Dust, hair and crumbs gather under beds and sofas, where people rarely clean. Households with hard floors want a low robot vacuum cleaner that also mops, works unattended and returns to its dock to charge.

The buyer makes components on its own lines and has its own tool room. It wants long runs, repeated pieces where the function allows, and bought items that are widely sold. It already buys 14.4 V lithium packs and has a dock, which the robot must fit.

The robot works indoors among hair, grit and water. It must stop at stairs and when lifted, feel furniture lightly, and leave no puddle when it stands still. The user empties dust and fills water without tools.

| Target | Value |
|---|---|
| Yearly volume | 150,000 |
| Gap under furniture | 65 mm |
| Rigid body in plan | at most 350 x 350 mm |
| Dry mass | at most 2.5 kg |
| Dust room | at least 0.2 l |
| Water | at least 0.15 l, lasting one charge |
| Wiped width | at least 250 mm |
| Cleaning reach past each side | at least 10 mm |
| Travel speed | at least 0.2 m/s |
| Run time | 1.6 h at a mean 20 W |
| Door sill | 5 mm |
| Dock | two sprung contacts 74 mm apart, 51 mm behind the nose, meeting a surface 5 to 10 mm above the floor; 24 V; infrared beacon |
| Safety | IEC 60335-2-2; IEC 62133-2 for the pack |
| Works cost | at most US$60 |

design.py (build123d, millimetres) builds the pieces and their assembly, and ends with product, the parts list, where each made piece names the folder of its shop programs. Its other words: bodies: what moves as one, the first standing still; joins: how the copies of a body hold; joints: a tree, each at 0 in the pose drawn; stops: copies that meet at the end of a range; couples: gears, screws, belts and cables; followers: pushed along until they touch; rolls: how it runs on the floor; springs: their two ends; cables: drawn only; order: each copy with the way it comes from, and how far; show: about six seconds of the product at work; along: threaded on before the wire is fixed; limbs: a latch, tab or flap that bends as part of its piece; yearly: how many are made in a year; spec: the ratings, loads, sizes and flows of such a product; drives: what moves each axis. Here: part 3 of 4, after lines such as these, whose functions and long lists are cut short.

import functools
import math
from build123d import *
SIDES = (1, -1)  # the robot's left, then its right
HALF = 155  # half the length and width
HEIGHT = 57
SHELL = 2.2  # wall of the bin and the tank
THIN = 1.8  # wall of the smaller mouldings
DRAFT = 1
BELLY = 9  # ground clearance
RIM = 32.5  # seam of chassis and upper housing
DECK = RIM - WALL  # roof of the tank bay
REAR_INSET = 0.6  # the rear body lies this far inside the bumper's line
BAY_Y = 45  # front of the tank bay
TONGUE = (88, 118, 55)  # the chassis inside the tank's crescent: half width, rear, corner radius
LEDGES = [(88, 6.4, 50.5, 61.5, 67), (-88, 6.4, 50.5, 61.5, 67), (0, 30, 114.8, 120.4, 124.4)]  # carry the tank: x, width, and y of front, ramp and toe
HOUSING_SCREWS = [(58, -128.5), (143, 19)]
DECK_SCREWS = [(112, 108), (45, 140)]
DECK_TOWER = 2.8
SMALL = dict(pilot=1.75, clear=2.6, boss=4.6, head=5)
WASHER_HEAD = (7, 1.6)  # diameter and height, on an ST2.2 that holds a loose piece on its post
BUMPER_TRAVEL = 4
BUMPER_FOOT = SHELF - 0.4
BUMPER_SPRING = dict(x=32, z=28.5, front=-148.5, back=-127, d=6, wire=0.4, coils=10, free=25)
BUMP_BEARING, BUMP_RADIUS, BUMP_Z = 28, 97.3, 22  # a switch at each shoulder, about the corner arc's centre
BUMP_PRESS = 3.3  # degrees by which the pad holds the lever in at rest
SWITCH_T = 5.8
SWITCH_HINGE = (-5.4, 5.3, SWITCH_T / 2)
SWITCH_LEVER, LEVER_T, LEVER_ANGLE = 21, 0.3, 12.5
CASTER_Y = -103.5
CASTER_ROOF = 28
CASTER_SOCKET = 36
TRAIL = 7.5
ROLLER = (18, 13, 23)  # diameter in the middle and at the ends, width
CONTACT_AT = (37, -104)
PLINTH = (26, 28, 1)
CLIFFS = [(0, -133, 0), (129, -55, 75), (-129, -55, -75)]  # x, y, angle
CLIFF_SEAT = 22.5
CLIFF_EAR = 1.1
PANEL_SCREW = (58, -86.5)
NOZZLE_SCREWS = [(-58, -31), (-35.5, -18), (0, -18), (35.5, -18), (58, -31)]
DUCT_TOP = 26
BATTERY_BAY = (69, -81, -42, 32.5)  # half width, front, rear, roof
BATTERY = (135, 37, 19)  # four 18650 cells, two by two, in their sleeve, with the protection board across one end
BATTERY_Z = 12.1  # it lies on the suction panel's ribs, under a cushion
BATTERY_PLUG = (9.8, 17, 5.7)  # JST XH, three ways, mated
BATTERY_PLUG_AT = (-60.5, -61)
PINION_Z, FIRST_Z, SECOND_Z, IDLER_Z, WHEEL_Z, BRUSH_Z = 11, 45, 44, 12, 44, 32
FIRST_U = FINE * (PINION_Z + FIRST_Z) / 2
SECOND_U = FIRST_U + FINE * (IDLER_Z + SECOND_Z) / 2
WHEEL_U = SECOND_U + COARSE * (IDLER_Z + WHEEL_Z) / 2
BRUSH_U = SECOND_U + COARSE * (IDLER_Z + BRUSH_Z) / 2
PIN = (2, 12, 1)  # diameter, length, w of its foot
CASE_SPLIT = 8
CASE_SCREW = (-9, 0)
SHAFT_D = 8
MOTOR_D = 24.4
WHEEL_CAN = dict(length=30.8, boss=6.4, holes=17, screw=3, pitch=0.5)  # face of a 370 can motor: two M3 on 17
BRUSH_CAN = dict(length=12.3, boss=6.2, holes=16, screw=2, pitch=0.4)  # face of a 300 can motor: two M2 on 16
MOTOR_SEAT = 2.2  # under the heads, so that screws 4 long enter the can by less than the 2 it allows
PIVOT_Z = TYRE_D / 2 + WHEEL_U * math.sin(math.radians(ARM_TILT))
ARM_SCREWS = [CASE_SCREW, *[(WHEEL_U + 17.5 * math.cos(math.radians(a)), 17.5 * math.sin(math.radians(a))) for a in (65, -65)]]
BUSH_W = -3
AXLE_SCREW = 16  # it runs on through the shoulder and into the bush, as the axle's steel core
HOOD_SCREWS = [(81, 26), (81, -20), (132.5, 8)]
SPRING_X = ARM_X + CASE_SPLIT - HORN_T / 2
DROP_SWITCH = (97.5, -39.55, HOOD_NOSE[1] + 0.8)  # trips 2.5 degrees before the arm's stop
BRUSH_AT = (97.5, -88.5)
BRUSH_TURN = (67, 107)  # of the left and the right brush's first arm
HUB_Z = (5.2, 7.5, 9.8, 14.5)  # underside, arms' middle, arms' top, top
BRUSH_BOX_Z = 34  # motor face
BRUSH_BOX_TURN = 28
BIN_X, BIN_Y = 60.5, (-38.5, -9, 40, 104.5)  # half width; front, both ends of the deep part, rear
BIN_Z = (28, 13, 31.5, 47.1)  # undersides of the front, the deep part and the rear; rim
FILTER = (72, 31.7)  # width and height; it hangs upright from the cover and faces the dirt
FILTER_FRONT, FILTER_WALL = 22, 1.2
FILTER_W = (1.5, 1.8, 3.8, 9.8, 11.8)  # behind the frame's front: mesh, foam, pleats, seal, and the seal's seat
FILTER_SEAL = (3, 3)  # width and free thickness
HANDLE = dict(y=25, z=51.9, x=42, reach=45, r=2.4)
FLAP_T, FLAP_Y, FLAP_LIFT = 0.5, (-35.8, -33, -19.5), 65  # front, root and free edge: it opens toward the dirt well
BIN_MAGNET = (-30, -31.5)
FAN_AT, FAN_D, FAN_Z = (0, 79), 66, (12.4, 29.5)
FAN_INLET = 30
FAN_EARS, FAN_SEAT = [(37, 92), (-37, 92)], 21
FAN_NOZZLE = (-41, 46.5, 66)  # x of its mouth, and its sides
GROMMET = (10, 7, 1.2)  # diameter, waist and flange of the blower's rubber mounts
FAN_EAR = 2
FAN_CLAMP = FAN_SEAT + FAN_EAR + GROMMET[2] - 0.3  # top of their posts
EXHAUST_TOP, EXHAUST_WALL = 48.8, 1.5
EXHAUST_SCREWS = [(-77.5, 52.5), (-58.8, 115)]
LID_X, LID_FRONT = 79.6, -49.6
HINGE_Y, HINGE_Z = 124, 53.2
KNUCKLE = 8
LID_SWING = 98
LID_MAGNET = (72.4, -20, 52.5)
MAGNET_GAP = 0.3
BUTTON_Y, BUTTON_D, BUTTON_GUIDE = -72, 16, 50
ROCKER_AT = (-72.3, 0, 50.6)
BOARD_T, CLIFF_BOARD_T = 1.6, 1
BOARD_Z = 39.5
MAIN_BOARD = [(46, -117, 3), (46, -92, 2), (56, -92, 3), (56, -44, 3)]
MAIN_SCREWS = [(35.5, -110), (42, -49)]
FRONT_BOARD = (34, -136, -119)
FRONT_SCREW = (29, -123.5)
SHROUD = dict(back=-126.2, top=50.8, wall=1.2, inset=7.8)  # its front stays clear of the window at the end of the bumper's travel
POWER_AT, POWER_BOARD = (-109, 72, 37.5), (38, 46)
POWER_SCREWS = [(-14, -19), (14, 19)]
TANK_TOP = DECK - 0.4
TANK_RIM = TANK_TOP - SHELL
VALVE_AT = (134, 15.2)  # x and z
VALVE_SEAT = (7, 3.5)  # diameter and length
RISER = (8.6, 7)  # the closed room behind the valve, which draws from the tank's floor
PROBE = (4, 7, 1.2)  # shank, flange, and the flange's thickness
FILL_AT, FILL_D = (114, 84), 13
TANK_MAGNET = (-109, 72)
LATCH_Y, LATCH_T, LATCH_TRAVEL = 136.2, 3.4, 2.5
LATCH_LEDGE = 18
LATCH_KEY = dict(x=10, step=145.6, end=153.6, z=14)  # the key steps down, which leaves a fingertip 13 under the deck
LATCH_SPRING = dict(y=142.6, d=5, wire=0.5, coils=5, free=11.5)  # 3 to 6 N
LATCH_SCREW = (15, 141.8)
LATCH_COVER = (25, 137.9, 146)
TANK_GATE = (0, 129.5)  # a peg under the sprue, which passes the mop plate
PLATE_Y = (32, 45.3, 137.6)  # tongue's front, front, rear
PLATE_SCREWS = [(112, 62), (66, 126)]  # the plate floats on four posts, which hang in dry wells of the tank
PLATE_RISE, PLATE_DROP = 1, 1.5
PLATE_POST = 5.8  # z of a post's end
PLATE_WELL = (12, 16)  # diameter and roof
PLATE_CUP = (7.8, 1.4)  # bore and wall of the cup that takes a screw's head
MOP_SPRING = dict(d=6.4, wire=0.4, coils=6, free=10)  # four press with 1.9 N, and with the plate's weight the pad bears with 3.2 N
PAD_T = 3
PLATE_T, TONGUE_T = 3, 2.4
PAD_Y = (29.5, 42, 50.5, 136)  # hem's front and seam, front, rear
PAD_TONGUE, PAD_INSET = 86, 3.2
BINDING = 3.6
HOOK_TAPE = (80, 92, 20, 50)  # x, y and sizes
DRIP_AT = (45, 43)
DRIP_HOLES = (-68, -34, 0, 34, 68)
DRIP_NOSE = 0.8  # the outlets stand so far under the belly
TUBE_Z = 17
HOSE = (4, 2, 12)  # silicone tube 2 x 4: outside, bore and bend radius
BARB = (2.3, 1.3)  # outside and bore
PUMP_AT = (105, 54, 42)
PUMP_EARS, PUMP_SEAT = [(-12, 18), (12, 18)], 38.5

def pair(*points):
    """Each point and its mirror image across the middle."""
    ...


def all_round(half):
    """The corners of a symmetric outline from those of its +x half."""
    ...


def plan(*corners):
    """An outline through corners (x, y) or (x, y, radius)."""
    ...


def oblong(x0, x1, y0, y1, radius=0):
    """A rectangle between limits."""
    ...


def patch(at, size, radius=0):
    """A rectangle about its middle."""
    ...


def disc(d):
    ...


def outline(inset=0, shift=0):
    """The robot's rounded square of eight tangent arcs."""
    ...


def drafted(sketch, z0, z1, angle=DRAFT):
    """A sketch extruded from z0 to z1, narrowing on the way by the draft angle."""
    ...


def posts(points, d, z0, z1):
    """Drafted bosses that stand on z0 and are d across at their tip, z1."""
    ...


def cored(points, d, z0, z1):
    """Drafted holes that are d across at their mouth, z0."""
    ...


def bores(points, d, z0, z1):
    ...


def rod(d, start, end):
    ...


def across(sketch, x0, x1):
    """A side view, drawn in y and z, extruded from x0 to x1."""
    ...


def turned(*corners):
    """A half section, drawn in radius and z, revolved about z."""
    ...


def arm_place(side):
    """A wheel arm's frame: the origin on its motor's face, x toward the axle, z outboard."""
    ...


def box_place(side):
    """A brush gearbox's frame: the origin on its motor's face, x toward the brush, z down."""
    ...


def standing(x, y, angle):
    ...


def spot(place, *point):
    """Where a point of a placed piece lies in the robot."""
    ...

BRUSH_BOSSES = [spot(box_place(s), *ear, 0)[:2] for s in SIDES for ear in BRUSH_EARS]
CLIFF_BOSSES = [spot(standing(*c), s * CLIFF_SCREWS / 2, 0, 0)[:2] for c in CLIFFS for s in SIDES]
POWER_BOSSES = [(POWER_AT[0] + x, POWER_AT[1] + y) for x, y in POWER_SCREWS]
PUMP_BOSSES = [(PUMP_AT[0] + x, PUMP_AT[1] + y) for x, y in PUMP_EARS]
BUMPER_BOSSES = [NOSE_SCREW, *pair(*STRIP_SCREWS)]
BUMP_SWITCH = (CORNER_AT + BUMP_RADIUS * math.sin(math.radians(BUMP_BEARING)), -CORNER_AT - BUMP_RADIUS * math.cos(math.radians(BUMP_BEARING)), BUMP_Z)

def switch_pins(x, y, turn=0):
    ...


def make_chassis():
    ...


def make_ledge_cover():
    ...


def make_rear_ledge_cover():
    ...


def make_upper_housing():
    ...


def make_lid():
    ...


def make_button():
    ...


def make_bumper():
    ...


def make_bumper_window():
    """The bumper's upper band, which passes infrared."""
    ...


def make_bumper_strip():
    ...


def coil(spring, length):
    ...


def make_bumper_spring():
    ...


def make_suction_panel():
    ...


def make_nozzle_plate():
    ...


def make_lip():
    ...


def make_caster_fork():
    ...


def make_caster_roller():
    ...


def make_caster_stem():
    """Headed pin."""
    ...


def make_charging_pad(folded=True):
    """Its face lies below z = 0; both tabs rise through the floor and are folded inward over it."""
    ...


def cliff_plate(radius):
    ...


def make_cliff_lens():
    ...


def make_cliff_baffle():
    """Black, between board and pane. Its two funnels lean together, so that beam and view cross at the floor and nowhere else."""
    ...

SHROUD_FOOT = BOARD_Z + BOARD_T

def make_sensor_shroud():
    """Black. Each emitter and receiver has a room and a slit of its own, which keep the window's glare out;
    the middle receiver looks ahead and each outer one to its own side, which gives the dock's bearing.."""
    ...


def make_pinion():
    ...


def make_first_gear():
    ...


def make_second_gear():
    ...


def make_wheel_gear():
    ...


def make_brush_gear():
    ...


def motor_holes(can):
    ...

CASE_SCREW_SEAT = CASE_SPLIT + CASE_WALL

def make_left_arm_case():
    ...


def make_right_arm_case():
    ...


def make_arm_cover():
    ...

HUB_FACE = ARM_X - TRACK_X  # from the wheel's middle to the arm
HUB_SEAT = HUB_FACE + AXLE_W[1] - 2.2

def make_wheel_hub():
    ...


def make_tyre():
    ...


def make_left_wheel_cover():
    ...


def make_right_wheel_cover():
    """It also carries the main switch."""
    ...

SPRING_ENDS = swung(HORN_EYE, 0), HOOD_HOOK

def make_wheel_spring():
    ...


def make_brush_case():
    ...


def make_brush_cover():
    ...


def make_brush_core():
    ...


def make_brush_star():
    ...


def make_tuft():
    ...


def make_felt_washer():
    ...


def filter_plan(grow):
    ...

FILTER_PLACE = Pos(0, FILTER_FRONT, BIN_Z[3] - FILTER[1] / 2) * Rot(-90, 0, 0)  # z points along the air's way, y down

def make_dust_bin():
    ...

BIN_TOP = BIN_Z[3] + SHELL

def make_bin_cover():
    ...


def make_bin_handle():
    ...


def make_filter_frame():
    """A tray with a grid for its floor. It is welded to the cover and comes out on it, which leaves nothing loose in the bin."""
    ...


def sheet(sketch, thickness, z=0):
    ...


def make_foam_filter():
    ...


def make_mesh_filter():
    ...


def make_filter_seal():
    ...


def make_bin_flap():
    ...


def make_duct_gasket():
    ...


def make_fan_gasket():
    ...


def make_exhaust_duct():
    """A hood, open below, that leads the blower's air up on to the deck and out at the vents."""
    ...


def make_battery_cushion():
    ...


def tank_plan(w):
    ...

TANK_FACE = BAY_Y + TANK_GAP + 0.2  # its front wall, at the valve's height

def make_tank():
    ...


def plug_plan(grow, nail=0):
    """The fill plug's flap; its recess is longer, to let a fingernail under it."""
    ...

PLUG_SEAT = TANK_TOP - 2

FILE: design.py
@functools.cache
def make_tank_top():
    with BuildPart() as top:
        add(drafted(tank_plan(0) - plan(*all_round([(TONGUE[0] + 5.5, BAY_Y), (TONGUE[0], BAY_Y + 5.5)])), TANK_RIM, TANK_TOP, 0))
        add([drafted(plug_plan(2, 6), TANK_RIM, PLUG_SEAT - SHELL, 0), *posts([FILL_AT], FILL_D + 3.4, TANK_RIM, PLUG_SEAT - 4.5), *posts([TANK_MAGNET], 9, TANK_RIM, TANK_TOP - 4.4),
             drafted((tank_plan(SHELL + 0.2) - tank_plan(SHELL + 1.4)) - oblong(-23, 23, LATCH_Y - 4, HALF)
                     - [patch(p, (20, 20)) for p in pair((TONGUE[0], BAY_Y))] - patch((VALVE_AT[0], BAY_Y), (RISER[0] + 5, 20)), TANK_RIM, TANK_RIM - 1.4, 0)])
        add([drafted(plug_plan(0.3, 6), PLUG_SEAT, RIM, 0), *bores([FILL_AT], FILL_D, BELLY, RIM), *bores([TANK_MAGNET], 6.1, TANK_TOP - 3, RIM),
             drafted(oblong(-6.3, 6.3, LATCH_Y - 0.2, LATCH_Y + LATCH_T + 0.2), BELLY, RIM, 0),
             drafted(oblong(-LATCH_KEY["x"] - 2.8, LATCH_KEY["x"] + 2.8, LATCH_KEY["step"] - 1, HALF + 5, 3), BELLY, RIM, 0)], mode=Mode.SUBTRACT)
    return top.part


@functools.cache
def make_fill_plug():
    r = FILL_D / 2 + 0.35
    with BuildPart() as plug:
        add(drafted(plug_plan(0), PLUG_SEAT, TANK_TOP - 0.1, 0))
        add(Pos(*FILL_AT) * turned((r - 2, PLUG_SEAT), (r, PLUG_SEAT), (r, PLUG_SEAT - 4), (r - 0.8, PLUG_SEAT - 5), (r - 2, PLUG_SEAT - 5)))
        add(bores([FILL_AT], 1.4, BELLY, RIM), mode=Mode.SUBTRACT)  # lets air in as the water leaves
    return plug.part


@functools.cache
def make_latch():
    front, back, tip = LATCH_Y, LATCH_Y + LATCH_T, DECK + LATCH_TRAVEL - 0.5
    half, step, end, key = LATCH_KEY.values()
    with BuildPart() as latch:
        add(drafted(oblong(-11, 11, front, back), LATCH_LEDGE, TANK_RIM, 0.5))
        add([drafted(oblong(-11, 11, front, back), LATCH_LEDGE, BELLY + SHELL + LATCH_TRAVEL, 0.5),
             across(plan((front + 1, LATCH_LEDGE), (step, LATCH_LEDGE), (step + 0.1, key), (step + THIN + 0.1, key), (step + THIN, LATCH_LEDGE + 2, 1), (front + 1, LATCH_LEDGE + 2)), -6.5, 6.5),
             across(plan((step + 0.8, key), (end, key), (end, key + THIN + 0.8), (end - 1.3, key + THIN + 0.8), (end - 1.3, key + THIN), (step + 0.8, key + THIN)), -half, half),  # its lip draws the tank out
             across(plan((front + 0.1, TANK_RIM), (back - 0.1, TANK_RIM), (back - 0.14, tip), (back - 0.6, tip), (front + 0.1, DECK - 0.3)), -6, 6),  # a ramp of 40 degrees leads it in
             *posts([(0, LATCH_SPRING["y"])], 3.6, LATCH_LEDGE + 1, LATCH_LEDGE - 2)])
    return latch.part


LATCH_SPRING_L = LATCH_LEDGE - BELLY


def make_latch_spring():
    return coil(LATCH_SPRING, LATCH_SPRING_L)


@functools.cache
def make_latch_cover():
    x, front, rear = LATCH_COVER
    with BuildPart() as cover:
        add(drafted(plan((x, front), (x, rear, 3), (-x, rear, 3), (-x, front)), BELLY, BELLY - THIN, 3))
        add([*bores(pair(LATCH_SCREW), 7.4, BELLY - 1, BELLY - THIN - 1.4), *posts([(0, LATCH_SPRING["y"])], 3.6, BELLY - 1, BELLY + 1.6)])
        add([*bores(pair(LATCH_SCREW), SMALL["head"], 0, BELLY - THIN), *bores(pair(LATCH_SCREW), SMALL["clear"], 0, RIM)], mode=Mode.SUBTRACT)
    return cover.part


def mop_plan(inset, front, rear, tongue_x, tongue_y, radius, corner):
    """The outline that mop plate and pad share: the body's rear, cut off at both ends, and a tongue."""
    with BuildSketch() as sketch:
        add(outline(inset))
        add(oblong(-HALF, HALF, front, rear), mode=Mode.INTERSECT)
        fillet(sketch.vertices().group_by(Axis.Y)[0], radius)
        fillet(sketch.vertices().group_by(Axis.Y)[-1], corner)
        add(oblong(-tongue_x, tongue_x, tongue_y, front + 1))
    return sketch.sketch


def hook_patches():
    return [patch(p, HOOK_TAPE[2:]) for p in pair(HOOK_TAPE[:2])]


PLATE_RIM = BELLY - PLATE_RISE
CUP_SEAT = PLATE_POST + PLATE_DROP  # hangs on the screw's head when the robot is lifted
CUP_TOP = CUP_SEAT + PLATE_CUP[1]
MOP_SPRING_L = PLATE_WELL[1] - CUP_TOP


def plate_skin(w):
    """The mop plate's outside (w = 0), or the room in it."""
    tip, front, rear = PLATE_Y
    shape = mop_plan(REAR_INSET + 0.3 + w, front + w, rear - w, PAD_TONGUE - 1.5 - w, tip + w, 5 - w, 35 - w)
    return drafted(shape, PLATE_RIM, PAD_T + (PLATE_T if w else 0), 12)


@functools.cache
def make_mop_plate():
    base, rim = PAD_T + TONGUE_T, PLATE_RIM
    gutter = lambda w: patch((0, DRIP_AT[1] + 1), (2 * DRIP_HOLES[-1] + 10 + 2 * w, 6 + 2 * w), 2 + w)
    with BuildPart() as plate:
        add(plate_skin(0))
        add([plate_skin(2), drafted(oblong(-HALF, HALF, 0, PAD_Y[1] - 2), base, RIM, 0)], mode=Mode.SUBTRACT)
        add([drafted(gutter(1.4), base - 1, rim - 1.2, DRAFT), *posts(pair(*PLATE_SCREWS), PLATE_CUP[0] + 2 * PLATE_CUP[1], base - 1, CUP_TOP),
             *[drafted(patch((x, 90), (1.4, 70)), base - 1, rim - 0.8, DRAFT) for x in (-45, -15, 15, 45)]])
        add([drafted(gutter(0), base, RIM, 0), *bores([(x, DRIP_AT[1] + 2) for x in DRIP_HOLES], 2, 0, RIM), *[drafted(s, 0, PAD_T + 0.8, 0) for s in hook_patches()],
             *cored(pair(*PLATE_SCREWS), PLATE_CUP[0] + 0.1, PAD_T - 1, CUP_SEAT), *bores([*pair(*PLATE_SCREWS), TANK_GATE], SMALL["boss"] + 0.7, 0, RIM)], mode=Mode.SUBTRACT)
    return plate.part


def make_mop_spring():
    return coil(MOP_SPRING, MOP_SPRING_L)


def pad_plan(w):
    return mop_plan(PAD_INSET + w, PAD_Y[2] + w, PAD_Y[3] - w, PAD_TONGUE - w, PAD_Y[1], 6 - w, 60 - w)


@functools.cache
def make_mop_pad():
    return sheet(pad_plan(BINDING), PAD_T)


@functools.cache
def make_pad_binding():
    with BuildPart() as tape:
        add(drafted(pad_plan(0), PAD_T, 0.9, 0))
        add(drafted(pad_plan(0), 0.9, 0, 45))
        add([drafted(pad_plan(BINDING), -1, RIM, 0), drafted(oblong(BINDING - PAD_TONGUE, PAD_TONGUE - BINDING, 0, PAD_Y[2]), -1, RIM, 0)], mode=Mode.SUBTRACT)
    return tape.part


@functools.cache
def make_pad_hem():
    """A folded tape that hooks round the plate's front edge."""
    front, seam, tip, base = PAD_Y[0], PAD_Y[1], PLATE_Y[0], PAD_T + TONGUE_T
    section = plan((seam, 0.2), (seam, PAD_T), (tip, PAD_T), (tip, base), (seam - 4, base), (seam - 4, base + 1.6), (front, base + 1.6, 2), (front, 0.2, 3))
    with BuildPart() as hem:
        extrude(Plane.YZ * section, PAD_TONGUE, both=True)
    return hem.part


def make_tape():
    return sheet(patch((0, 0), (HOOK_TAPE[2] - 0.4, HOOK_TAPE[3] - 0.4)), 0.4)


# Boards


def board(sketch, screws, thickness=BOARD_T):
    with BuildPart() as blank:
        with BuildSketch():
            add(sketch)
            with Locations(*screws):
                Circle(1.2, mode=Mode.SUBTRACT)
        extrude(amount=thickness)
    return blank.part


def make_main_board():
    return board(plan(*all_round(MAIN_BOARD)), pair(*MAIN_SCREWS))


def make_bumper_board():
    return board(oblong(-FRONT_BOARD[0], *FRONT_BOARD, 2), pair(FRONT_SCREW))


def make_power_board():
    return board(patch((0, 0), POWER_BOARD, 3), POWER_SCREWS)


def make_cliff_board():
    return sheet(cliff_plate(4), CLIFF_BOARD_T)


# Bought parts


def pan_screw(d, length, head, high, point):
    with BuildPart() as screw:
        with BuildSketch(Plane.XZ):
            add(plan((0, -length), (d / 2 - point * d / 2, -length), (d / 2, point * d - length), (d / 2, 0), (head / 2, 0), (head / 2, high / 2), (head / 3, high), (0, high)))
        revolve(axis=Axis.Z)
        with BuildSketch(Plane.XY.offset(high)):  # cross recess
            Rectangle(0.55 * head, 0.13 * head)
            Rectangle(0.13 * head, 0.55 * head)
        extrude(amount=-0.55 * high, mode=Mode.SUBTRACT)
    return screw.part


def make_screw():
    return pan_screw(2.9, 9.5, 5.5, 2.4, 0.8)


def make_wheel_screw():
    return pan_screw(2.9, AXLE_SCREW, 5.5, 2.4, 0.8)


def make_small_screw():
    return pan_screw(2.2, 6.5, 4.2, 1.8, 0.8)


def make_washer_screw():
    return pan_screw(2.2, 6.5, *WASHER_HEAD, 0.8)


def make_wheel_motor_screw():
    return pan_screw(3, 4, 5.6, 2.4, 0.15)


def make_brush_motor_screw():
    return pan_screw(2, 4, 4, 1.6, 0.15)


def dowel(length):
    with BuildPart() as pin:
        Cylinder(PIN[0] / 2, length, align=(Align.CENTER, Align.CENTER, Align.MIN))
        chamfer(pin.edges().filter_by(GeomType.CIRCLE), 0.2)
    return pin.part


def make_pin():
    return dowel(PIN[1])


def make_handle_pin():
    return dowel(8)


def make_caster_axle():
    return dowel(30)


def make_bush():
    with BuildPart() as bush:
        Cylinder(6, 8, align=(Align.CENTER, Align.CENTER, Align.MIN))
        Hole(SHAFT_D / 2)
        chamfer(bush.edges().filter_by(GeomType.CIRCLE), 0.3)
    return bush.part


def make_magnet():
    return sheet(Circle(3), 3)


def can_motor(can):
    """The face lies on z = 0, the can below it."""
    r, length, boss = MOTOR_D / 2, can["length"], can["boss"] / 2
    with BuildPart() as motor:
        with BuildSketch(Plane.XZ):
            add(plan((1.02, 1.2), (boss, 1.2), (boss, 0), (r, 0, 0.9), (r, 2.5 - length), (r - 0.5, 2.5 - length), (r - 0.5, -length), (3, -length), (3, -length - 1.2), (0, -length - 1.2), (0, -6), (1.02, -6)))
        revolve(axis=Axis.Z)
        add([drafted(patch((s * 8, 0), (0.4, 2.4)), -length, -length - 2.5, 0) for s in SIDES])
        add(bores(motor_holes(can), can["screw"], 1, -3), mode=Mode.SUBTRACT)
    return motor.part


def make_brush_motor():
    return can_motor(BRUSH_CAN)


def make_wheel_motor():
    tail = -WHEEL_CAN["length"] - 1.2
    with BuildPart() as motor:
        add(can_motor(WHEEL_CAN))
        add([*bores([(0, 0)], MOTOR_D - 1, tail, tail - 1.2), *bores([(0, 0)], 12, tail - 1, tail - 4.6),  # Hall board and magnet disc
             drafted(patch((8.6, 0), (3.6, 10.5)), tail - 1, tail - 4.6, 0)])
    return motor.part


def make_motor_shaft():
    with BuildPart() as shaft:
        with Locations((0, 0, 1.05)):
            Cylinder(1, 13.9)
        chamfer(shaft.edges().group_by(Axis.Z)[-1], 0.2)
    return shaft.part


def make_blower():
    (foot, top), (mouth, front, rear) = FAN_Z, FAN_NOZZLE
    volute = lambda w: disc(FAN_D - 2 * w) + oblong(mouth - 2 * w, 0, front - FAN_AT[1] + w, rear - FAN_AT[1] - w)
    with BuildPart() as case:
        add([drafted(volute(0), foot, top, 0), *[drafted(patch((x * 0.92, y - FAN_AT[1]), (17, 11), 5), FAN_SEAT, FAN_SEAT + FAN_EAR, 0) for x, y in FAN_EARS]])
        add([drafted(volute(1.5), foot + 1.5, top - 1.5, 0), *bores([(0, 0)], FAN_INLET, top - 2, RIM), *bores([(x, y - FAN_AT[1]) for x, y in FAN_EARS], GROMMET[1], 0, RIM)], mode=Mode.SUBTRACT)
        add(bores([(0, 0)], 20, foot + 1, foot + 7))  # stator and driver
        add(bores([(0, 0)], 3.06, foot + 2, RIM), mode=Mode.SUBTRACT)
    return case.part


def make_grommet():
    """z = 0 is the underside of the blower's ear."""
    (rim, waist, flange), bore = GROMMET, SMALL["boss"] / 2 + 0.05
    with BuildPart() as grommet:
        add(turned((bore, -flange), (rim / 2, -flange), (rim / 2, 0), (waist / 2, 0), (waist / 2, FAN_EAR), (rim / 2, FAN_EAR), (rim / 2, FAN_EAR + flange), (bore, FAN_EAR + flange)))
    return grommet.part


def make_impeller():
    foot, top = FAN_Z[0] + 2.5, FAN_Z[1] - 2.2
    with BuildPart() as wheel:
        with BuildSketch(Plane.XZ):
            add(plan((0, foot - 0.4), (1.5, foot - 0.4), (1.5, foot + 4.7), (10.5, foot + 4.7), (10.5, foot), (27, foot), (27, foot + 1.2), (12, foot + 1.2), (12, foot + 6.4), (0, foot + 7)))
        revolve(axis=Axis.Z)
        with PolarLocations(21, 9):
            with Locations(Location((0, 0, (foot + top) / 2), (0, 0, 50))):
                Box(14, 1, top - foot)
        add(turned((FAN_INLET / 2, top), (27, top), (27, top - 1), (FAN_INLET / 2, top - 1)))
    return wheel.part


def hose(*corners):
    outside, bore, bend = HOSE
    with BuildPart() as tube:
        with BuildLine() as path:
            FilletPolyline(*corners, radius=bend) if len(corners) > 2 else Line(*corners)
        with BuildSketch(Plane(corners[0], z_dir=Vector(corners[1]) - Vector(corners[0]))):
            Circle(outside / 2)
            Circle(bore / 2, mode=Mode.SUBTRACT)
        sweep(path=path.wire())
    return tube.part


def make_suction_hose():
    (x, z), loop = VALVE_AT, BAY_Y - 24
    return hose((x, BAY_Y - 5, z), (x, loop, z), (x, loop, PUMP_AT[2]), (x, *PUMP_AT[1:]), (PUMP_AT[0] + 9.5, *PUMP_AT[1:]))


def make_pressure_hose():
    x = PUMP_AT[0] - 27.5
    return hose((PUMP_AT[0] - 9.5, *PUMP_AT[1:]), (x, *PUMP_AT[1:]), (x, DRIP_AT[1], TUBE_Z), (DRIP_AT[0] + 3.5, DRIP_AT[1], TUBE_Z))


def make_cross_hose():
    return hose(*pair((DRIP_AT[0] - 3.5, DRIP_AT[1], TUBE_Z)))


def make_pump():
    with BuildPart() as pump:
        with Locations((0, 5, 0)):
            Box(17, 18, 17)
        fillet(pump.edges().filter_by(Axis.Y), 3)
        add([rod(15.5, (0, 14, 0), (0, 38, 0)), rod(BARB[0], (-15, 0, 0), (15, 0, 0)), drafted(patch((0, PUMP_EARS[0][1]), (31, 7), 2), PUMP_SEAT - PUMP_AT[2], PUMP_SEAT - PUMP_AT[2] + 1.6, 0)])
        add([*bores(PUMP_EARS, SMALL["clear"], -9, 9), rod(1.56, (0, 8, 0), (0, 39, 0)), rod(BARB[1], (-16, 0, 0), (16, 0, 0)), rod(8, (0, 5, 0), (0, 9, 0))], mode=Mode.SUBTRACT)
    return pump.part


def make_pump_rotor():
    with BuildPart() as rotor:
        add([rod(1.5, (0, 6, 0), (0, 38, 0)), rod(6, (0.6, 5.1, 0), (0.6, 8.9, 0))])
    return rotor.part


def drip_fitting(back):
    with BuildPart() as fitting:
        add([rod(3.08, (0, 0, 0), (0, 0, BELLY - DRIP_NOSE - TUBE_Z)), rod(BARB[0], (-back, 0, 0), (9, 0, 0)), drafted(patch((0, 0), (5, 5), 1), -3, 2.5, 0)])
        add(rod(BARB[1], (-back, 0, 0), (9, 0, 0)), mode=Mode.SUBTRACT)
        add(rod(1, (0, 0, 0), (0, 0, -TUBE_Z)), mode=Mode.SUBTRACT)
    return fitting.part

def make_drip_tee():
    return drip_fitting(9)


def make_drip_elbow():
    return drip_fitting(1)


def make_probe():
    """z = 0 is the bay's wall."""
    r, bore, shank, flange, t = BARB[0] / 2, BARB[1] / 2, PROBE[0] / 2 + 0.04, PROBE[1] / 2, PROBE[2]
    with BuildPart() as probe:
        add(turned((bore, -11), (r - 0.2, -11), (r, -10), (r, -4), (shank - 0.3, -4), (shank, -3.2), (shank, -t), (flange, -t), (flange, 0), (1.6, 0), (1.6, 7), (1.1, 8), (bore, 8)))
    return probe.part


def make_tank_valve():
    r, length = VALVE_SEAT[0] / 2, VALVE_SEAT[1]
    with BuildPart() as valve:
        add(turned((1.9, -0.5), (r + 1, -0.5), (r + 1, 0), (r + 0.25, 0), (r + 0.25, length), (r + 0.5, length), (r + 0.5, length + 0.6), (1.4, length + 2), (1.4, 0.5)))
    return valve.part


def make_battery():
    with BuildPart() as pack:
        with BuildSketch(Plane.YZ):
            SlotOverall(*BATTERY[1:])
        extrude(amount=BATTERY[0] / 2, both=True)
    return pack.part


def make_battery_plug():
    width, length, high = BATTERY_PLUG
    with BuildPart() as plug:
        add([drafted(oblong(-width / 2, width / 2, -6, length / 2, 0.5), 0, high, 0), drafted(oblong(0.6 - width / 2, width / 2 - 0.6, -length / 2, 0), 0.8, high - 0.8, 0)])
    return plug.part


def make_pleated_filter():
    """Its soft rim is pressed into the frame; a tab behind pulls it out."""
    deep, (width, high) = FILTER_W[3] - FILTER_W[2], (size - 2 * FILTER_WALL for size in FILTER)
    folds = [(1.2 - high / 2 + k * (high - 2.4) / 16, 0.3 + (deep - 1.6) * (k % 2)) for k in range(17)]
    with BuildPart() as cartridge:
        add([drafted(filter_plan(-FILTER_WALL), deep, 0, 0.5) - drafted(filter_plan(-FILTER_SEAL[0] - 0.4), 0, deep, 0),
             across(plan(*folds, *[(y, z + 1) for y, z in folds[::-1]]), 1.2 - width / 2, width / 2 - 1.2),
             drafted(patch((0, FILTER_SEAL[0] + 0.5 - FILTER[1] / 2), (14, 0.6)), deep - 1, deep + 8, 0)])
    return cartridge.part


def make_switch_case():
    """Microswitch 13 x 6, lying on its side, with its lever toward +y."""
    with BuildPart() as case:
        with Locations((0, 1.75, SWITCH_T / 2)):
            Box(12.8, 6.5, SWITCH_T)
        chamfer(case.edges().filter_by(Axis.Z), 0.4)
        with Locations(*[(x, -3.25, SWITCH_T / 2) for x in (-5.08, 0, 5.08)]):
            Box(0.5, 3.5, 1.2)
        add(bores(switch_pins(0, 0), 2, -1, 7), mode=Mode.SUBTRACT)
        with Locations(SWITCH_HINGE):
            Cylinder(0.65, 3.4, mode=Mode.SUBTRACT)
    return case.part


def make_switch_lever():
    with BuildPart() as lever:
        with Locations(Location(SWITCH_HINGE, (0, 0, LEVER_ANGLE))):
            Cylinder(0.6, 3.2)
            with Locations((SWITCH_LEVER / 2, 0, 0)):
                Box(SWITCH_LEVER, LEVER_T, 3.2)
    return lever.part


def make_tact_body():
    with BuildPart() as body:
        with Locations((0, 0, 1.75)):
            Box(6, 6, 3.5)
        with Locations((0, 2.25, 0.15), (0, -2.25, 0.15)):
            Box(9, 0.7, 0.3)
        add(bores([(0, 0)], 3.6, 2.45, 4), mode=Mode.SUBTRACT)
    return body.part


def make_tact_button():
    with BuildPart() as button:
        add(bores([(0, 0)], 3.5, 2.7, 5))
    return button.part


def make_rocker_housing():
    with BuildPart() as housing:
        add([drafted(patch((0, 0), (15, 10.5), 1), 0, 1.5, 0), drafted(patch((0, 0), (13.2, 8.2)), -10.5, 0, 0), *[drafted(patch((x, 0), (0.8, 2.8)), -16.5, -10.5, 0) for x in (0, 5)]])
        for s in SIDES:
            extrude(Plane.XZ * plan((s * 6.55, -1.6), (s * 7.3, -2.4), (s * 6.55, -6.8)), 1.9, both=True)
        add([drafted(patch((0, 0), (11.2, 6.8)), -4, 2, 0), rod(1.3, (0, -3.85, 0.75), (0, 3.85, 0.75))], mode=Mode.SUBTRACT)
    return housing.part


def make_rocker():
    with BuildPart() as rocker:
        with BuildSketch(Plane.XZ):
            with Locations(Location((0, 0.75, 0), 11)):
                Circle(5.45)
                Polygon((0, 1.05), (-5.45, 2.1), (-5.45, -2), (5.45, -2), (5.45, 2.1), align=None, mode=Mode.INTERSECT)
        extrude(amount=3.25, both=True)
        add(rod(1.2, (0, -3.8, 0.75), (0, 3.8, 0.75)))
    return rocker.part


def switch_place(side, x, y, z, turn=0):
    """A microswitch on its two pins, the lever toward the nose and its tip outboard."""
    return Pos(x, y, z + SWITCH_T) * Rot(0, 0, turn) * Rot(180, 0, 0) if side > 0 else Pos(-x, y, z) * Rot(0, 0, 180 - turn)


def spring_place(side):
    start, end = (Vector(side * SPRING_X, *p) for p in SPRING_ENDS)
    return Plane(start, x_dir=(1, 0, 0), z_dir=end - start).location


UP = Rot(180, 0, 0)  # a screw that is driven from below
ARMS = [arm_place(s) for s in SIDES]
BOXES = [box_place(s) for s in SIDES]
TRAINS = ARMS + BOXES
WHEELS = [arm * Pos(WHEEL_U, 0, -HUB_FACE) for arm in ARMS]
BRUSHES = [Pos(s * BRUSH_AT[0], BRUSH_AT[1]) * Rot(0, 0, turn) for s, turn in zip(SIDES, BRUSH_TURN)]
SWITCHES = [switch_place(s, *at) for at in (DROP_SWITCH, (*BUMP_SWITCH, BUMP_BEARING)) for s in SIDES]
LEVER_PRESS = (0, 0, BUMP_PRESS, BUMP_PRESS)
LEVERS = [place * Pos(*SWITCH_HINGE) * Rot(0, 0, -press) * Pos(*SWITCH_HINGE).inverse() for place, press in zip(SWITCHES, LEVER_PRESS)]
ROCKER = Pos(*ROCKER_AT) * Rot(0, 0, 90)
BRUSH_RATIOS = (-BRUSH_Z / IDLER_Z, -SECOND_Z / IDLER_Z, -FIRST_Z / PINION_Z)
WHEEL_RATIOS = (-WHEEL_Z / IDLER_Z, *BRUSH_RATIOS[1:])


def gear_turns(side, turn):
    """How far the gears of a brush drive stand turned, from the output back to the pinion, when the brush stands at turn."""
    angles = [(BRUSH_BOX_TURN if side > 0 else 180 - BRUSH_BOX_TURN) - turn]
    for ratio in BRUSH_RATIOS:
        angles.append(angles[-1] * ratio)
    return angles


TURNS = [[0] * 4] * 2 + [gear_turns(s, turn) for s, turn in zip(SIDES, BRUSH_TURN)]

if __name__ == "__main__":
    screw, small_screw, washer_screw, pin = make_screw(), make_small_screw(), make_washer_screw(), make_pin()
    assembly = Compound(children=[
        Location() * make_chassis(),  # Chassis-1
        *[standing(s * TONGUE[0], sum(LEDGES[0][2::2]) / 2, 90 - 90 * s) * make_ledge_cover() for s in SIDES],  # Ledge cover
        standing(0, TONGUE[1], 90) * make_rear_ledge_cover(),  # Rear ledge cover-1
        Location() * make_upper_housing(),  # Upper housing-1
        *[Pos(x, y, DECK) * UP * screw for x, y in pair(*HOUSING_SCREWS)],  # Housing screw
        *[Pos(x, y, DECK + DECK_TOWER) * UP * screw for x, y in pair(*DECK_SCREWS)],  # Housing screw
        Location() * make_lid(),  # Lid-1
        *[Pos(s * (LID_X - KNUCKLE), HINGE_Y, HINGE_Z) * Rot(0, 90 * s, 0) * pin for s in SIDES],  # Hinge pin
        Pos(0, BUTTON_Y) * make_button(),  # Start button-1
        Pos(0, BUTTON_Y, BOARD_Z + BOARD_T) * make_tact_body(),  # Tactile switch body-1
        Pos(0, BUTTON_Y, BOARD_Z + BOARD_T) * make_tact_button(),  # Tactile switch button-1
        ROCKER * make_rocker_housing(),  # Main switch housing-1
        ROCKER * make_rocker(),  # Main switch rocker-1
        Location() * make_bumper(),  # Bumper-1
        Location() * make_bumper_window(),  # Bumper window-1
        Location() * make_bumper_strip(),  # Bumper strip-1
        *[Pos(x, y, BUMPER_FOOT - 1.3) * UP * small_screw for x, y in BUMPER_BOSSES],  # Strip screw
        *[Pos(s * BUMPER_SPRING["x"], BUMPER_SPRING["front"], BUMPER_SPRING["z"]) * Rot(-90, 0, 0) * make_bumper_spring() for s in SIDES],  # Bumper spring
        *[place * make_switch_case() for place in SWITCHES],  # Microswitch case
        *[place * make_switch_lever() for place in LEVERS],  # Microswitch lever
        Location() * make_suction_panel(),  # Suction panel-1
        *[Pos(x, y, BELLY + 2) * UP * screw for x, y in pair(PANEL_SCREW)],  # Panel screw
        Location() * make_nozzle_plate(),  # Nozzle plate-1
        Location() * make_lip(),  # Nozzle lip-1
        *[Pos(x, y, BELLY + THIN) * UP * small_screw for x, y in NOZZLE_SCREWS],  # Nozzle screw
        Pos(0, sum(BATTERY_BAY[1:3]) / 2, BATTERY_Z + BATTERY[2] / 2) * make_battery(),  # Battery-1
        Pos(*BATTERY_PLUG_AT, BATTERY_Z + BATTERY[2]) * make_battery_plug(),  # Battery plug-1
        Pos(0, sum(BATTERY_BAY[1:3]) / 2, BATTERY_BAY[3] - 2) * make_battery_cushion(),  # Battery cushion-1
        Pos(0, CASTER_Y) * make_caster_fork(),  # Caster fork-1
        Pos(0, CASTER_Y + TRAIL, ROLLER[0] / 2) * Rot(0, 90, 0) * make_caster_roller(),  # Caster roller-1
        Pos(-15, CASTER_Y + TRAIL, ROLLER[0] / 2) * Rot(0, 90, 0) * make_caster_axle(),  # Caster axle-1
        Pos(0, CASTER_Y, CASTER_SOCKET + 0.4) * make_caster_stem(),  # Caster stem-1
        *[Pos(x, y, BELLY - PLINTH[2]) * make_charging_pad() for x, y in pair(CONTACT_AT)],  # Charging pad
        *[standing(*c) * make_cliff_lens() for c in CLIFFS],  # Cliff lens
        *[standing(*c) * make_cliff_baffle() for c in CLIFFS],  # Cliff baffle
        *[standing(*c) * Pos(0, 0, CLIFF_SEAT + CLIFF_EAR + CLIFF_BOARD_T) * UP * make_cliff_board() for c in CLIFFS],  # Cliff sensor board
        *[Pos(x, y, CLIFF_SEAT + CLIFF_EAR + CLIFF_BOARD_T) * small_screw for x, y in CLIFF_BOSSES],  # Cliff screw
        ARMS[0] * make_left_arm_case(),  # Left arm case-1
        ARMS[1] * make_right_arm_case(),  # Right arm case-1
        *[arm * make_arm_cover() for arm in ARMS],  # Arm cover
        *[arm * Pos(u, v, CASE_SCREW_SEAT) * small_screw for arm in ARMS for u, v in ARM_SCREWS],  # Gear case screw
        *[box * Pos(*CASE_SCREW, CASE_SCREW_SEAT) * small_screw for box in BOXES],  # Gear case screw
        *[arm * make_wheel_motor() for arm in ARMS],  # Wheel motor
        *[arm * make_motor_shaft() for arm in ARMS],  # Wheel motor shaft
        *[box * make_brush_motor() for box in BOXES],  # Brush motor
        *[box * make_motor_shaft() for box in BOXES],  # Brush motor shaft
        *[arm * Pos(*hole, MOTOR_SEAT) * make_wheel_motor_screw() for arm in ARMS for hole in motor_holes(WHEEL_CAN)],  # Wheel motor screw
        *[box * Pos(*hole, MOTOR_SEAT) * make_brush_motor_screw() for box in BOXES for hole in motor_holes(BRUSH_CAN)],  # Brush motor screw
        *[train * Rot(0, 0, turn[3]) * make_pinion() for train, turn in zip(TRAINS, TURNS)],  # Pinion
        *[train * Pos(FIRST_U, 0) * Rot(0, 0, turn[2]) * make_first_gear() for train, turn in zip(TRAINS, TURNS)],  # First gear
        *[train * Pos(SECOND_U, 0) * Rot(0, 0, turn[1]) * make_second_gear() for train, turn in zip(TRAINS, TURNS)],  # Second gear
        *[train * Pos(u, 0, PIN[2]) * pin for train in TRAINS for u in (FIRST_U, SECOND_U)],  # Gear pin
        *[arm * Pos(WHEEL_U, 0) * make_wheel_gear() for arm in ARMS],  # Wheel gear
        *[arm * Pos(WHEEL_U, 0, BUSH_W) * make_bush() for arm in ARMS],  # Axle bush
        *[wheel * make_wheel_hub() for wheel in WHEELS],  # Wheel hub
        *[wheel * make_tyre() for wheel in WHEELS],  # Tyre
        *[wheel * Pos(0, 0, HUB_SEAT) * UP * make_wheel_screw() for wheel in WHEELS],  # Wheel screw
        Location() * make_left_wheel_cover(),  # Left wheel cover-1
        Location() * make_right_wheel_cover(),  # Right wheel cover-1
        *[Pos(x, y, PIVOT_Z + 2.2) * screw for x, y in pair(*HOOD_SCREWS)],  # Wheel cover screw
        *[spring_place(s) * make_wheel_spring() for s in SIDES],  # Wheel spring
        *[box * make_brush_case() for box in BOXES],  # Brush case
        *[box * make_brush_cover() for box in BOXES],  # Brush case cover
        *[box * Pos(BRUSH_U, 0) * Rot(0, 0, turn[0]) * make_brush_gear() for box, turn in zip(BOXES, TURNS[2:])],  # Brush gear
        *[Pos(x, y, BRUSH_BOX_Z - CASE_SPLIT + THIN) * screw for x, y in BRUSH_BOSSES],  # Brush drive screw
        *[Pos(x, y, HUB_Z[3]) * make_felt_washer() for x, y in pair(BRUSH_AT)],  # Felt washer
        BRUSHES[0] * make_brush_core(),  # Left brush core-1
        BRUSHES[1] * make_brush_core(),  # Right brush core-1
        *[brush * make_brush_star() for brush in BRUSHES],  # Brush star
        *[brush * Rot(0, 0, 120 * k) * make_tuft() for brush in BRUSHES for k in range(3)],  # Bristle tuft
        Pos(*FAN_AT) * make_blower(),  # Blower housing-1
        Pos(*FAN_AT) * make_impeller(),  # Blower impeller-1
        *[Pos(x, y, FAN_SEAT) * make_grommet() for x, y in FAN_EARS],  # Blower grommet
        *[Pos(x, y, FAN_CLAMP) * washer_screw for x, y in FAN_EARS],  # Blower screw
        Location() * make_exhaust_duct(),  # Exhaust duct-1
        *[Pos(x, y, EXHAUST_TOP) * small_screw for x, y in EXHAUST_SCREWS],  # Exhaust screw
        Pos(*FAN_AT, FAN_Z[1]) * make_fan_gasket(),  # Blower gasket-1
        Pos(0, 0, DUCT_TOP) * make_duct_gasket(),  # Duct gasket-1
        Location() * make_dust_bin(),  # Dust bin-1
        Location() * make_bin_cover(),  # Bin cover-1
        Pos(0, HANDLE["y"], HANDLE["z"]) * make_bin_handle(),  # Bin handle-1
        *[Pos(s * (HANDLE["x"] - 4), HANDLE["y"], HANDLE["z"]) * Rot(0, 90 * s, 0) * make_handle_pin() for s in SIDES],  # Handle pin
        Location() * make_bin_flap(),  # Bin flap-1
        FILTER_PLACE * make_filter_frame(),  # Filter frame-1
        FILTER_PLACE * Pos(0, 0, FILTER_W[0]) * make_mesh_filter(),  # Mesh filter-1
        FILTER_PLACE * Pos(0, 0, FILTER_W[1]) * make_foam_filter(),  # Foam filter-1
        FILTER_PLACE * Pos(0, 0, FILTER_W[2]) * make_pleated_filter(),  # Pleated filter-1
        FILTER_PLACE * Pos(0, 0, FILTER_W[3]) * make_filter_seal(),  # Filter seal-1
        Pos(*BIN_MAGNET, BIN_TOP - 3) * make_magnet(),  # Magnet-1
        Pos(*TANK_MAGNET, TANK_TOP - 3) * make_magnet(),  # Magnet-2
        Pos(*LID_MAGNET) * make_magnet(),  # Magnet-3
        Pos(*LID_MAGNET[:2], LID_MAGNET[2] - MAGNET_GAP - 3) * make_magnet(),  # Magnet-4
        Location() * make_tank(),  # Tank-1
        Location() * make_tank_top(),  # Tank top-1
        Location() * make_fill_plug(),  # Fill plug-1
        Pos(VALVE_AT[0], TANK_FACE, VALVE_AT[1]) * Rot(-90, 0, 0) * make_tank_valve(),  # Tank valve-1
        Location() * make_latch(),  # Tank latch-1
        Pos(0, LATCH_SPRING["y"], BELLY) * make_latch_spring(),  # Latch spring-1
        Location() * make_latch_cover(),  # Latch cover-1
        *[Pos(x, y, BELLY - THIN) * UP * small_screw for x, y in pair(LATCH_SCREW)],  # Latch screw
        Location() * make_mop_plate(),  # Mop plate-1
        *[Pos(x, y, PLATE_POST) * UP * washer_screw for x, y in pair(*PLATE_SCREWS)],  # Plate screw
        *[Pos(x, y, CUP_TOP) * make_mop_spring() for x, y in pair(*PLATE_SCREWS)],  # Mop spring
        *[Pos(x, y, PAD_T + 0.4) * make_tape() for x, y in pair(HOOK_TAPE[:2])],  # Hook tape
        *[Pos(x, y, PAD_T) * make_tape() for x, y in pair(HOOK_TAPE[:2])],  # Loop tape
        Location() * make_mop_pad(),  # Mop pad-1
        Location() * make_pad_binding(),  # Pad binding-1
        Location() * make_pad_hem(),  # Pad hem-1
        Pos(VALVE_AT[0], BAY_Y, VALVE_AT[1]) * Rot(-90, 0, 0) * make_probe(),  # Water probe-1
        Pos(*PUMP_AT) * make_pump(),  # Pump body-1
        Pos(*PUMP_AT) * make_pump_rotor(),  # Pump rotor-1
        *[Pos(x, y, PUMP_SEAT + 1.6) * small_screw for x, y in PUMP_BOSSES],  # Pump screw
        Pos(*DRIP_AT, TUBE_Z) * make_drip_tee(),  # Drip tee-1
        Pos(-DRIP_AT[0], DRIP_AT[1], TUBE_Z) * make_drip_elbow(),  # Drip elbow-1
        Location() * make_suction_hose(),  # Suction hose-1
        Location() * make_pressure_hose(),  # Pressure hose-1
        Location() * make_cross_hose(),  # Cross hose-1
        Pos(0, 0, BOARD_Z) * make_main_board(),  # Main board-1
        Pos(0, 0, BOARD_Z) * make_bumper_board(),  # Bumper board-1
        Location() * make_sensor_shroud(),  # Sensor shroud-1
        Pos(*POWER_AT) * make_power_board(),  # Power board-1
        *[Pos(x, y, BOARD_Z + BOARD_T) * small_screw for x, y in pair(*MAIN_SCREWS)],  # Board screw
        *[Pos(x, y, SHROUD_FOOT + SHROUD["wall"]) * small_screw for x, y in pair(FRONT_SCREW)],  # Board screw
        *[Pos(x, y, POWER_AT[2] + BOARD_T) * small_screw for x, y in POWER_BOSSES],  # Board screw
    ])


BLACK, DARK, WHITE = "#2e2e2e plastic", "#3c3c3c plastic", "white plastic"
POM = "acetal (POM)"
WHEEL_MOTOR = "brushed DC motor 370, 12 V, 6000 rpm, 3 W, with knurled shaft, suppression capacitors and magnetic Hall encoder"
BRUSH_MOTOR = "brushed DC motor 300, 12 V, 7000 rpm, 0.6 W, with knurled shaft and suppression capacitors"
BLOWER = "brushless blower motor 14.4 V 12 W, 14000 rpm, with impeller, volute, driver and Hall speed encoder"
PUMP = "DC motor 12 V 1 W with micro diaphragm water pump"
MICROSWITCH = "subminiature microswitch 12.8 x 6.5 with long springy lever 21 mm, solder lugs, 30 V 0.1 A"
TACT = "tactile switch 6 x 6 x 5, surface mount, 1.6 N"
MAIN_SWITCH = "rectangular rocker switch 15 x 10.5, cut-out 13.5 x 8.5, 1-pole, 3 A"
HOOK_AND_LOOP = "hook and loop tape 20 mm"
WASHER_SCREW = "thread-forming screw 2.2 x 6.5, washer head 7"
WASHER_THREAD = [{"male": True, "d": 2.2, "pitch": -0.8, "from": [0, 0, 0], "to": [0, 0, -6.5]}]
NAMES = ("left", "right")


def made(name, material, finish, folder=None, **more):
    return {name: {"folder": folder or name.lower().replace(" ", "_"), "material": material, "finish": finish, **more}}


def bought(name, what, material, finish, grams, **more):
    return {name: {"bought": what, "material": material, "finish": finish, "grams": grams, **more}}


def standard(what, *names, finish="blackened steel"):
    return {name: {"bought": what, "finish": finish} for name in names}


def motor_threads(can):
    return [{"male": False, "d": can["screw"], "pitch": can["pitch"], "from": [*hole, 0], "to": [*hole, -3]} for hole in motor_holes(can)]


def copies(name, *numbers):
    return [f"{name}-{n}" for n in numbers]


def first(name, count):
    return copies(name, *range(1, count + 1))


def put(names, way=None, travel=30):
    names = [names] if isinstance(names, str) else names
    return {"put": names, "from": list(way), "travel": travel} if way else {"put": names}


ABOVE, BELOW, FRONT, REAR = (0, 0, 1), (0, 0, -1), (0, -1, 0), (0, 1, 0)

pieces = {
    **made("Ledge cover", "ABS", BLACK), **made("Rear ledge cover", "ABS", BLACK),
    **made("Chassis", "PC-ABS", BLACK), **made("Upper housing", "PC-ABS", DARK), **made("Lid", "PC-ABS", "#17171a plastic"), **made("Start button", "ABS", "#b9bcc0 plastic"),
    **made("Bumper", "PC-ABS", DARK), **made("Bumper window", "PC", "#141216 plastic"), **made("Bumper strip", "ABS", DARK), **made("Bumper spring", "spring steel", "zinc steel"),
    **made("Suction panel", "ABS", BLACK), **made("Nozzle plate", "ABS", BLACK), **made("Nozzle lip", "TPE", "#474747 plastic"), **made("Battery cushion", "foam", "black rubber"),
    **made("Caster fork", POM, "#1c1c1c plastic"), **made("Caster roller", POM, "#161616 plastic"), **made("Caster stem", "cold-heading steel C10C", "zinc steel"),
    **made("Charging pad", "brass C260", "nickel", set=True), **made("Sensor shroud", "ABS", "black plastic"),
    **made("Cliff lens", "PC", "#46434a plastic"), **made("Cliff baffle", "ABS", "black plastic"), **made("Cliff sensor board", "FR4", "green plastic"),
    **made("Left arm case", "PA6-GF30", DARK), **made("Right arm case", "PA6-GF30", DARK), **made("Arm cover", "PA6-GF30", DARK),
    **made("Pinion", POM, WHITE), **made("First gear", POM, WHITE), **made("Second gear", POM, WHITE), **made("Wheel gear", POM, WHITE), **made("Brush gear", POM, DARK),
    **made("Wheel hub", "ABS", BLACK), **made("Tyre", "TPE", "#8b8b86 plastic"), **made("Wheel spring", "spring steel", "zinc steel"),
    **made("Left wheel cover", "PC-ABS", "#1c1c1c plastic"), **made("Right wheel cover", "PC-ABS", "#1c1c1c plastic"),
    **made("Brush case", "PA6-GF30", BLACK), **made("Brush case cover", "PA6-GF30", BLACK), **made("Felt washer", "felt", "grey felt"),
    **made("Left brush core", POM, "#a9bf62 plastic", "brush_core"), **made("Right brush core", POM, "#b04a55 plastic", "brush_core"), **made("Brush star", "TPE", "#94918f plastic"),
    **made("Blower gasket", "foam", "black rubber"), **made("Duct gasket", "foam", "black rubber"), **made("Filter seal", "foam", "black rubber"), **made("Exhaust duct", "PC-ABS", BLACK),
    **made("Dust bin", "PC", "clear"), **made("Bin cover", "PC", "clear"), **made("Bin handle", "ABS", "#6f7378 plastic"), **made("Bin flap", "rubber EPDM", "black rubber"),
    **made("Foam filter", "foam", "black rubber"), **made("Mesh filter", "fabric", "white fabric"), **made("Filter frame", "PC", "#6f7378 plastic"),
    **made("Tank", "PC", "#83839c plastic"), **made("Tank top", "PC", "#83839c plastic"), **made("Fill plug", "silicone", "#2a62c9 rubber"),
    **made("Tank latch", POM, "#6f7378 plastic"), **made("Latch spring", "stainless steel 304", "stainless steel"), **made("Latch cover", "ABS", "#77778c plastic"),
    **made("Mop plate", "PC-ABS", "#a8a8a8 plastic"), **made("Mop pad", "fabric", "#7dc3e8 fabric"), **made("Mop spring", "stainless steel 304", "stainless steel"),
    **made("Main board", "FR4", "green plastic"), **made("Bumper board", "FR4", "green plastic"), **made("Power board", "FR4", "green plastic"),
    **standard("TAPPING 2.9x9.5", "Housing screw", "Panel screw", "Wheel cover screw", "Brush drive screw"), **standard(f"TAPPING 2.9x{AXLE_SCREW}", "Wheel screw"),
    **standard("TAPPING 2.2x6.5", "Strip screw", "Nozzle screw", "Cliff screw", "Gear case screw", "Pump screw", "Board screw", "Exhaust screw"),
    **standard("TAPPING 2.2x6.5", "Latch screw", finish="stainless steel"),
    **bought("Plate screw", WASHER_SCREW, "stainless steel", "stainless steel", 0.5, threads=WASHER_THREAD), **bought("Blower screw", WASHER_SCREW, "stainless steel", "stainless steel", 0.5, threads=WASHER_THREAD),
    **bought("Blower grommet", "anti-vibration grommet 4.7 x 7 x 10, groove 2", "rubber EPDM", "black rubber", 0.3),
    **standard("ISO7045 M3x4", "Wheel motor screw", finish="zinc steel"), **standard("ISO7045 M2x4", "Brush motor screw", finish="zinc steel"),  # with a thread-locking patch
    **standard("ISO2338 2x12", "Gear pin", finish="steel"), **bought("Caster axle", "steel axle pin 2 x 30, knurled for 3 at one end", "steel", "steel", 0.7),
    **bought("Hinge pin", "grooved pin 2 x 12, half-length grooves, ISO 8741", "steel", "steel", 0.3), **bought("Handle pin", "grooved pin 2 x 8, half-length grooves, ISO 8741", "steel", "steel", 0.2),
    **standard("MAGNET 6x3", "Magnet", finish="nickel"),
    **bought("Axle bush", "sintered bronze bush 8 x 12 x 8", "sintered bronze SINT-A50, oil-soaked", "bronze", 3.3),
    **bought("Wheel motor", WHEEL_MOTOR, "steel", "zinc steel", 54, threads=motor_threads(WHEEL_CAN)), **bought("Wheel motor shaft", WHEEL_MOTOR, "steel", "steel", 0.4),
    **bought("Brush motor", BRUSH_MOTOR, "steel", "zinc steel", 22, threads=motor_threads(BRUSH_CAN)), **bought("Brush motor shaft", BRUSH_MOTOR, "steel", "steel", 0.4),
    **bought("Blower housing", BLOWER, "PBT-GF30", "black plastic", 55), **bought("Blower impeller", BLOWER, "PBT-GF30", WHITE, 20),
    **bought("Pump body", PUMP, "steel", WHITE, 28), **bought("Pump rotor", PUMP, "steel", "steel", 1),
    **bought("Battery", "lithium-ion battery pack 14.4 V 2.6 Ah, four 18650 cells, with protection board and thermistor", "steel", "#2458b8 plastic", 200),
    **bought("Battery plug", "JST XH plug and in-line socket, three ways, mated", "pa66", WHITE, 1),
    **bought("Microswitch case", MICROSWITCH, "pbt", "black plastic", 0.5), **bought("Microswitch lever", MICROSWITCH, "stainless steel 301", "stainless steel", 0.1),
    **bought("Tactile switch body", TACT, "pa6", "black plastic", 0.25), **bought("Tactile switch button", TACT, "pom", "grey plastic", 0.03),
    **bought("Main switch housing", MAIN_SWITCH, "pa66", "black plastic", 1.4), **bought("Main switch rocker", MAIN_SWITCH, "pa66", "red plastic", 0.5),
    **bought("Bristle tuft", "tuft of nylon bristles 0.2 x 60", "PA6", "#45433f plastic", 0.4, flexible=True),
    **bought("Pleated filter", "pleated fine filter 70 x 29 x 6, with felt rim and pull tab", "paper", WHITE, 6),
    **bought("Tank valve", "self-closing slit valve 7 mm", "silicone", "white rubber", 0.3), **bought("Water probe", "barbed bulkhead nipple for tube 2 x 4", POM, WHITE, 0.3),
    **bought("Drip tee", "barbed tee for tube 2 x 4", "PP", WHITE, 0.3), **bought("Drip elbow", "barbed elbow for tube 2 x 4", "PP", WHITE, 0.2),
    **{f"{name} hose": {"bought": "silicone tube 2 x 4", "material": "silicone", "finish": "white rubber", "tube": HOSE[0]} for name in ("Suction", "Pressure", "Cross")},
    **bought("Hook tape", HOOK_AND_LOOP, "fabric", "grey fabric", 0.4), **bought("Loop tape", HOOK_AND_LOOP, "fabric", "white fabric", 0.4),
    **bought("Pad binding", "polyester bias binding 10 mm", "fabric", "#6db8e0 fabric", 2), **bought("Pad hem", "polyester tape 30 mm, folded", "fabric", "#6cc0ea fabric", 3),
}

bodies = {
    "chassis": ["Chassis-1"],
    "bumper": ["Bumper-1", "Bumper window-1", "Bumper strip-1", *first("Strip screw", 9)],
    "lid": ["Lid-1", *first("Hinge pin", 2), "Magnet-3"],
    "start button": ["Start button-1", "Tactile switch button-1"],
    "main switch": ["Main switch rocker-1"],
    "caster fork": ["Caster fork-1", "Caster axle-1", "Caster stem-1"],
    "caster roller": ["Caster roller-1"],
    "impeller": ["Blower impeller-1"],
    "pump rotor": ["Pump rotor-1"],
    "bin": ["Dust bin-1", "Bin cover-1", "Bin flap-1", "Pleated filter-1", "Foam filter-1", "Mesh filter-1", "Filter frame-1", "Filter seal-1", "Magnet-1"],
    "bin handle": ["Bin handle-1", *first("Handle pin", 2)],
    "tank": ["Tank-1", "Tank top-1", "Fill plug-1", "Tank valve-1", "Magnet-2", "Latch cover-1", "Latch spring-1", *first("Latch screw", 2), *first("Plate screw", 4), *first("Mop spring", 4)],
    "mop plate": ["Mop plate-1", *first("Hook tape", 2), *first("Loop tape", 2), "Mop pad-1", "Pad binding-1", "Pad hem-1"],
    "tank latch": ["Tank latch-1"],
}


def hinge(name, on, moves, at, axis, **more):
    return {"name": name, "type": "hinge", "on": on, "moves": moves, "at": list(at), "axis": list(axis), **more}


def slide(name, on, moves, at, axis, travel, **more):
    return {"name": name, "type": "slide", "on": on, "moves": moves, "at": list(at), "axis": list(axis), "range": [0, travel], **more}


def stop(joint, at, *between):
    return {"joint": joint, "at": at, "between": list(between)}


ALONG_X = (1, 0, 0)
joints = [
    slide("bumper", "chassis", "bumper", (0, -HALF, RIM), REAR, BUMPER_TRAVEL),  # it also sways and yaws in its two pockets, which trips the nearer switch alone
    hinge("lid", "chassis", "lid", (0, HINGE_Y, HINGE_Z), (-1, 0, 0), range=[0, LID_SWING], holds_by="hand"),  # two magnets hold it shut with 5 N; open, it leans on its stop
    slide("start button", "chassis", "start button", (0, BUTTON_Y, HEIGHT), BELOW, 0.25),
    hinge("main switch", "chassis", "main switch", spot(ROCKER, 0, 0, 0.75), (-1, 0, 0), range=[0, 22], holds_by=["Main switch rocker-1", "Main switch housing-1"]),
    hinge("caster swivel", "chassis", "caster fork", (0, CASTER_Y, CASTER_ROOF), ABOVE),
    hinge("caster roller", "caster fork", "caster roller", (0, CASTER_Y + TRAIL, ROLLER[0] / 2), ALONG_X),
    hinge("fan", "chassis", "impeller", (*FAN_AT, FAN_SEAT), BELOW),  # clockwise from above, toward the volute's mouth
    hinge("pump", "chassis", "pump rotor", PUMP_AT, REAR),
    slide("bin", "chassis", "bin", (0, HANDLE["y"], RIM), ABOVE, 50, comes_out=True, holds_by="hand", after={"lid": LID_SWING}),  # at home, two catches hold it down on its gaskets
    hinge("bin handle", "bin", "bin handle", (0, HANDLE["y"], HANDLE["z"]), (-1, 0, 0), range=[0, 180], holds_by="hand", after={"lid": LID_SWING}),
    slide("tank", "chassis", "tank", (0, TONGUE[1], TUBE_Z), REAR, 130, comes_out=True, after={"tank latch": LATCH_TRAVEL}),
    slide("tank latch", "tank", "tank latch", (0, LATCH_Y, LATCH_LEDGE), BELOW, LATCH_TRAVEL),
    slide("mop plate", "tank", "mop plate", (0, sum(y for _, y in PLATE_SCREWS) / 2, CUP_TOP), BELOW, PLATE_DROP, lifted=True) | {"range": [-PLATE_RISE, PLATE_DROP]},
]
stops = [stop("bumper", at, "Bumper strip-1", "Chassis-1") for at in (0, BUMPER_TRAVEL)]
stops += [stop("lid", at, "Lid-1", "Upper housing-1") for at in (0, LID_SWING)]
stops += [stop("bin", 0, "Dust bin-1", "Chassis-1"), stop("tank latch", 0, "Tank latch-1", "Tank top-1"), stop("tank latch", LATCH_TRAVEL, "Tank latch-1", "Tank-1")]
stops += [stop("mop plate", -PLATE_RISE, "Mop plate-1", "Tank-1"), stop("mop plate", PLATE_DROP, "Mop plate-1", "Plate screw-1")]
joins = [
    ["Bumper window-1", "Bumper-1", "weld"], ["Start button-1", "Tactile switch button-1", "rests"], ["Tactile switch body-1", "Main board-1", "solder"],
    ["Main switch housing-1", "Right wheel cover-1", "snap"], ["Battery cushion-1", "Chassis-1", "glue"], *[[cover, "Chassis-1", "glue"] for cover in (*first("Ledge cover", 2), "Rear ledge cover-1")], ["Caster axle-1", "Caster fork-1", "press"], ["Caster stem-1", "Caster fork-1", "press"],
    ["Blower gasket-1", "Blower housing-1", "glue"], ["Duct gasket-1", "Chassis-1", "glue"], ["Bin cover-1", "Dust bin-1", "snap"], ["Bin flap-1", "Dust bin-1", "glue"],
    ["Filter frame-1", "Bin cover-1", "weld"], ["Pleated filter-1", "Filter frame-1", "press"], ["Filter seal-1", "Pleated filter-1", "glue"],
    *[[grommet, "Blower housing-1", "snap"] for grommet in first("Blower grommet", 2)],
    ["Mesh filter-1", "Filter frame-1", "glue"], ["Magnet-1", "Bin cover-1", "glue"], ["Magnet-2", "Tank top-1", "glue"],
    ["Magnet-3", "Lid-1", "glue"], ["Magnet-4", "Upper housing-1", "glue"], ["Battery plug-1", "Battery-1", "rests"],
    ["Tank top-1", "Tank-1", "weld"], ["Fill plug-1", "Tank top-1", "press"], ["Tank valve-1", "Tank-1", "snap"], ["Pad binding-1", "Mop pad-1", "sew"], ["Pad hem-1", "Mop pad-1", "sew"],
    *[[fitting, "Chassis-1", "press"] for fitting in ("Water probe-1", "Drip tee-1", "Drip elbow-1")],
    *[[f"{name} hose-1", f"{end}-1", "press"] for name, *ends in (("Suction", "Water probe", "Pump body"), ("Pressure", "Pump body", "Drip tee"), ("Cross", "Drip tee", "Drip elbow")) for end in ends],
]
couples, followers = [], []
limbs = [{"name": "bin flap", "of": "Bin flap-1", "box": [[-BIN_X, FLAP_Y[1], BIN_Z[0]], [BIN_X, BIN_Y[1], RIM]], "at": [0, FLAP_Y[1], BIN_Z[0] + SHELL + FLAP_T], "axis": [1, 0, 0], "range": [0, FLAP_LIFT]}]
springs = [{"copy": "Latch spring-1", "from": ["tank", [0, LATCH_SPRING["y"], BELLY]], "to": ["tank latch", [0, LATCH_SPRING["y"], LATCH_LEDGE]]}]
springs += [{"copy": f"Mop spring-{n}", "from": ["mop plate", [x, y, CUP_TOP]], "to": ["tank", [x, y, PLATE_WELL[1]]]} for n, (x, y) in enumerate(pair(*PLATE_SCREWS), 1)]
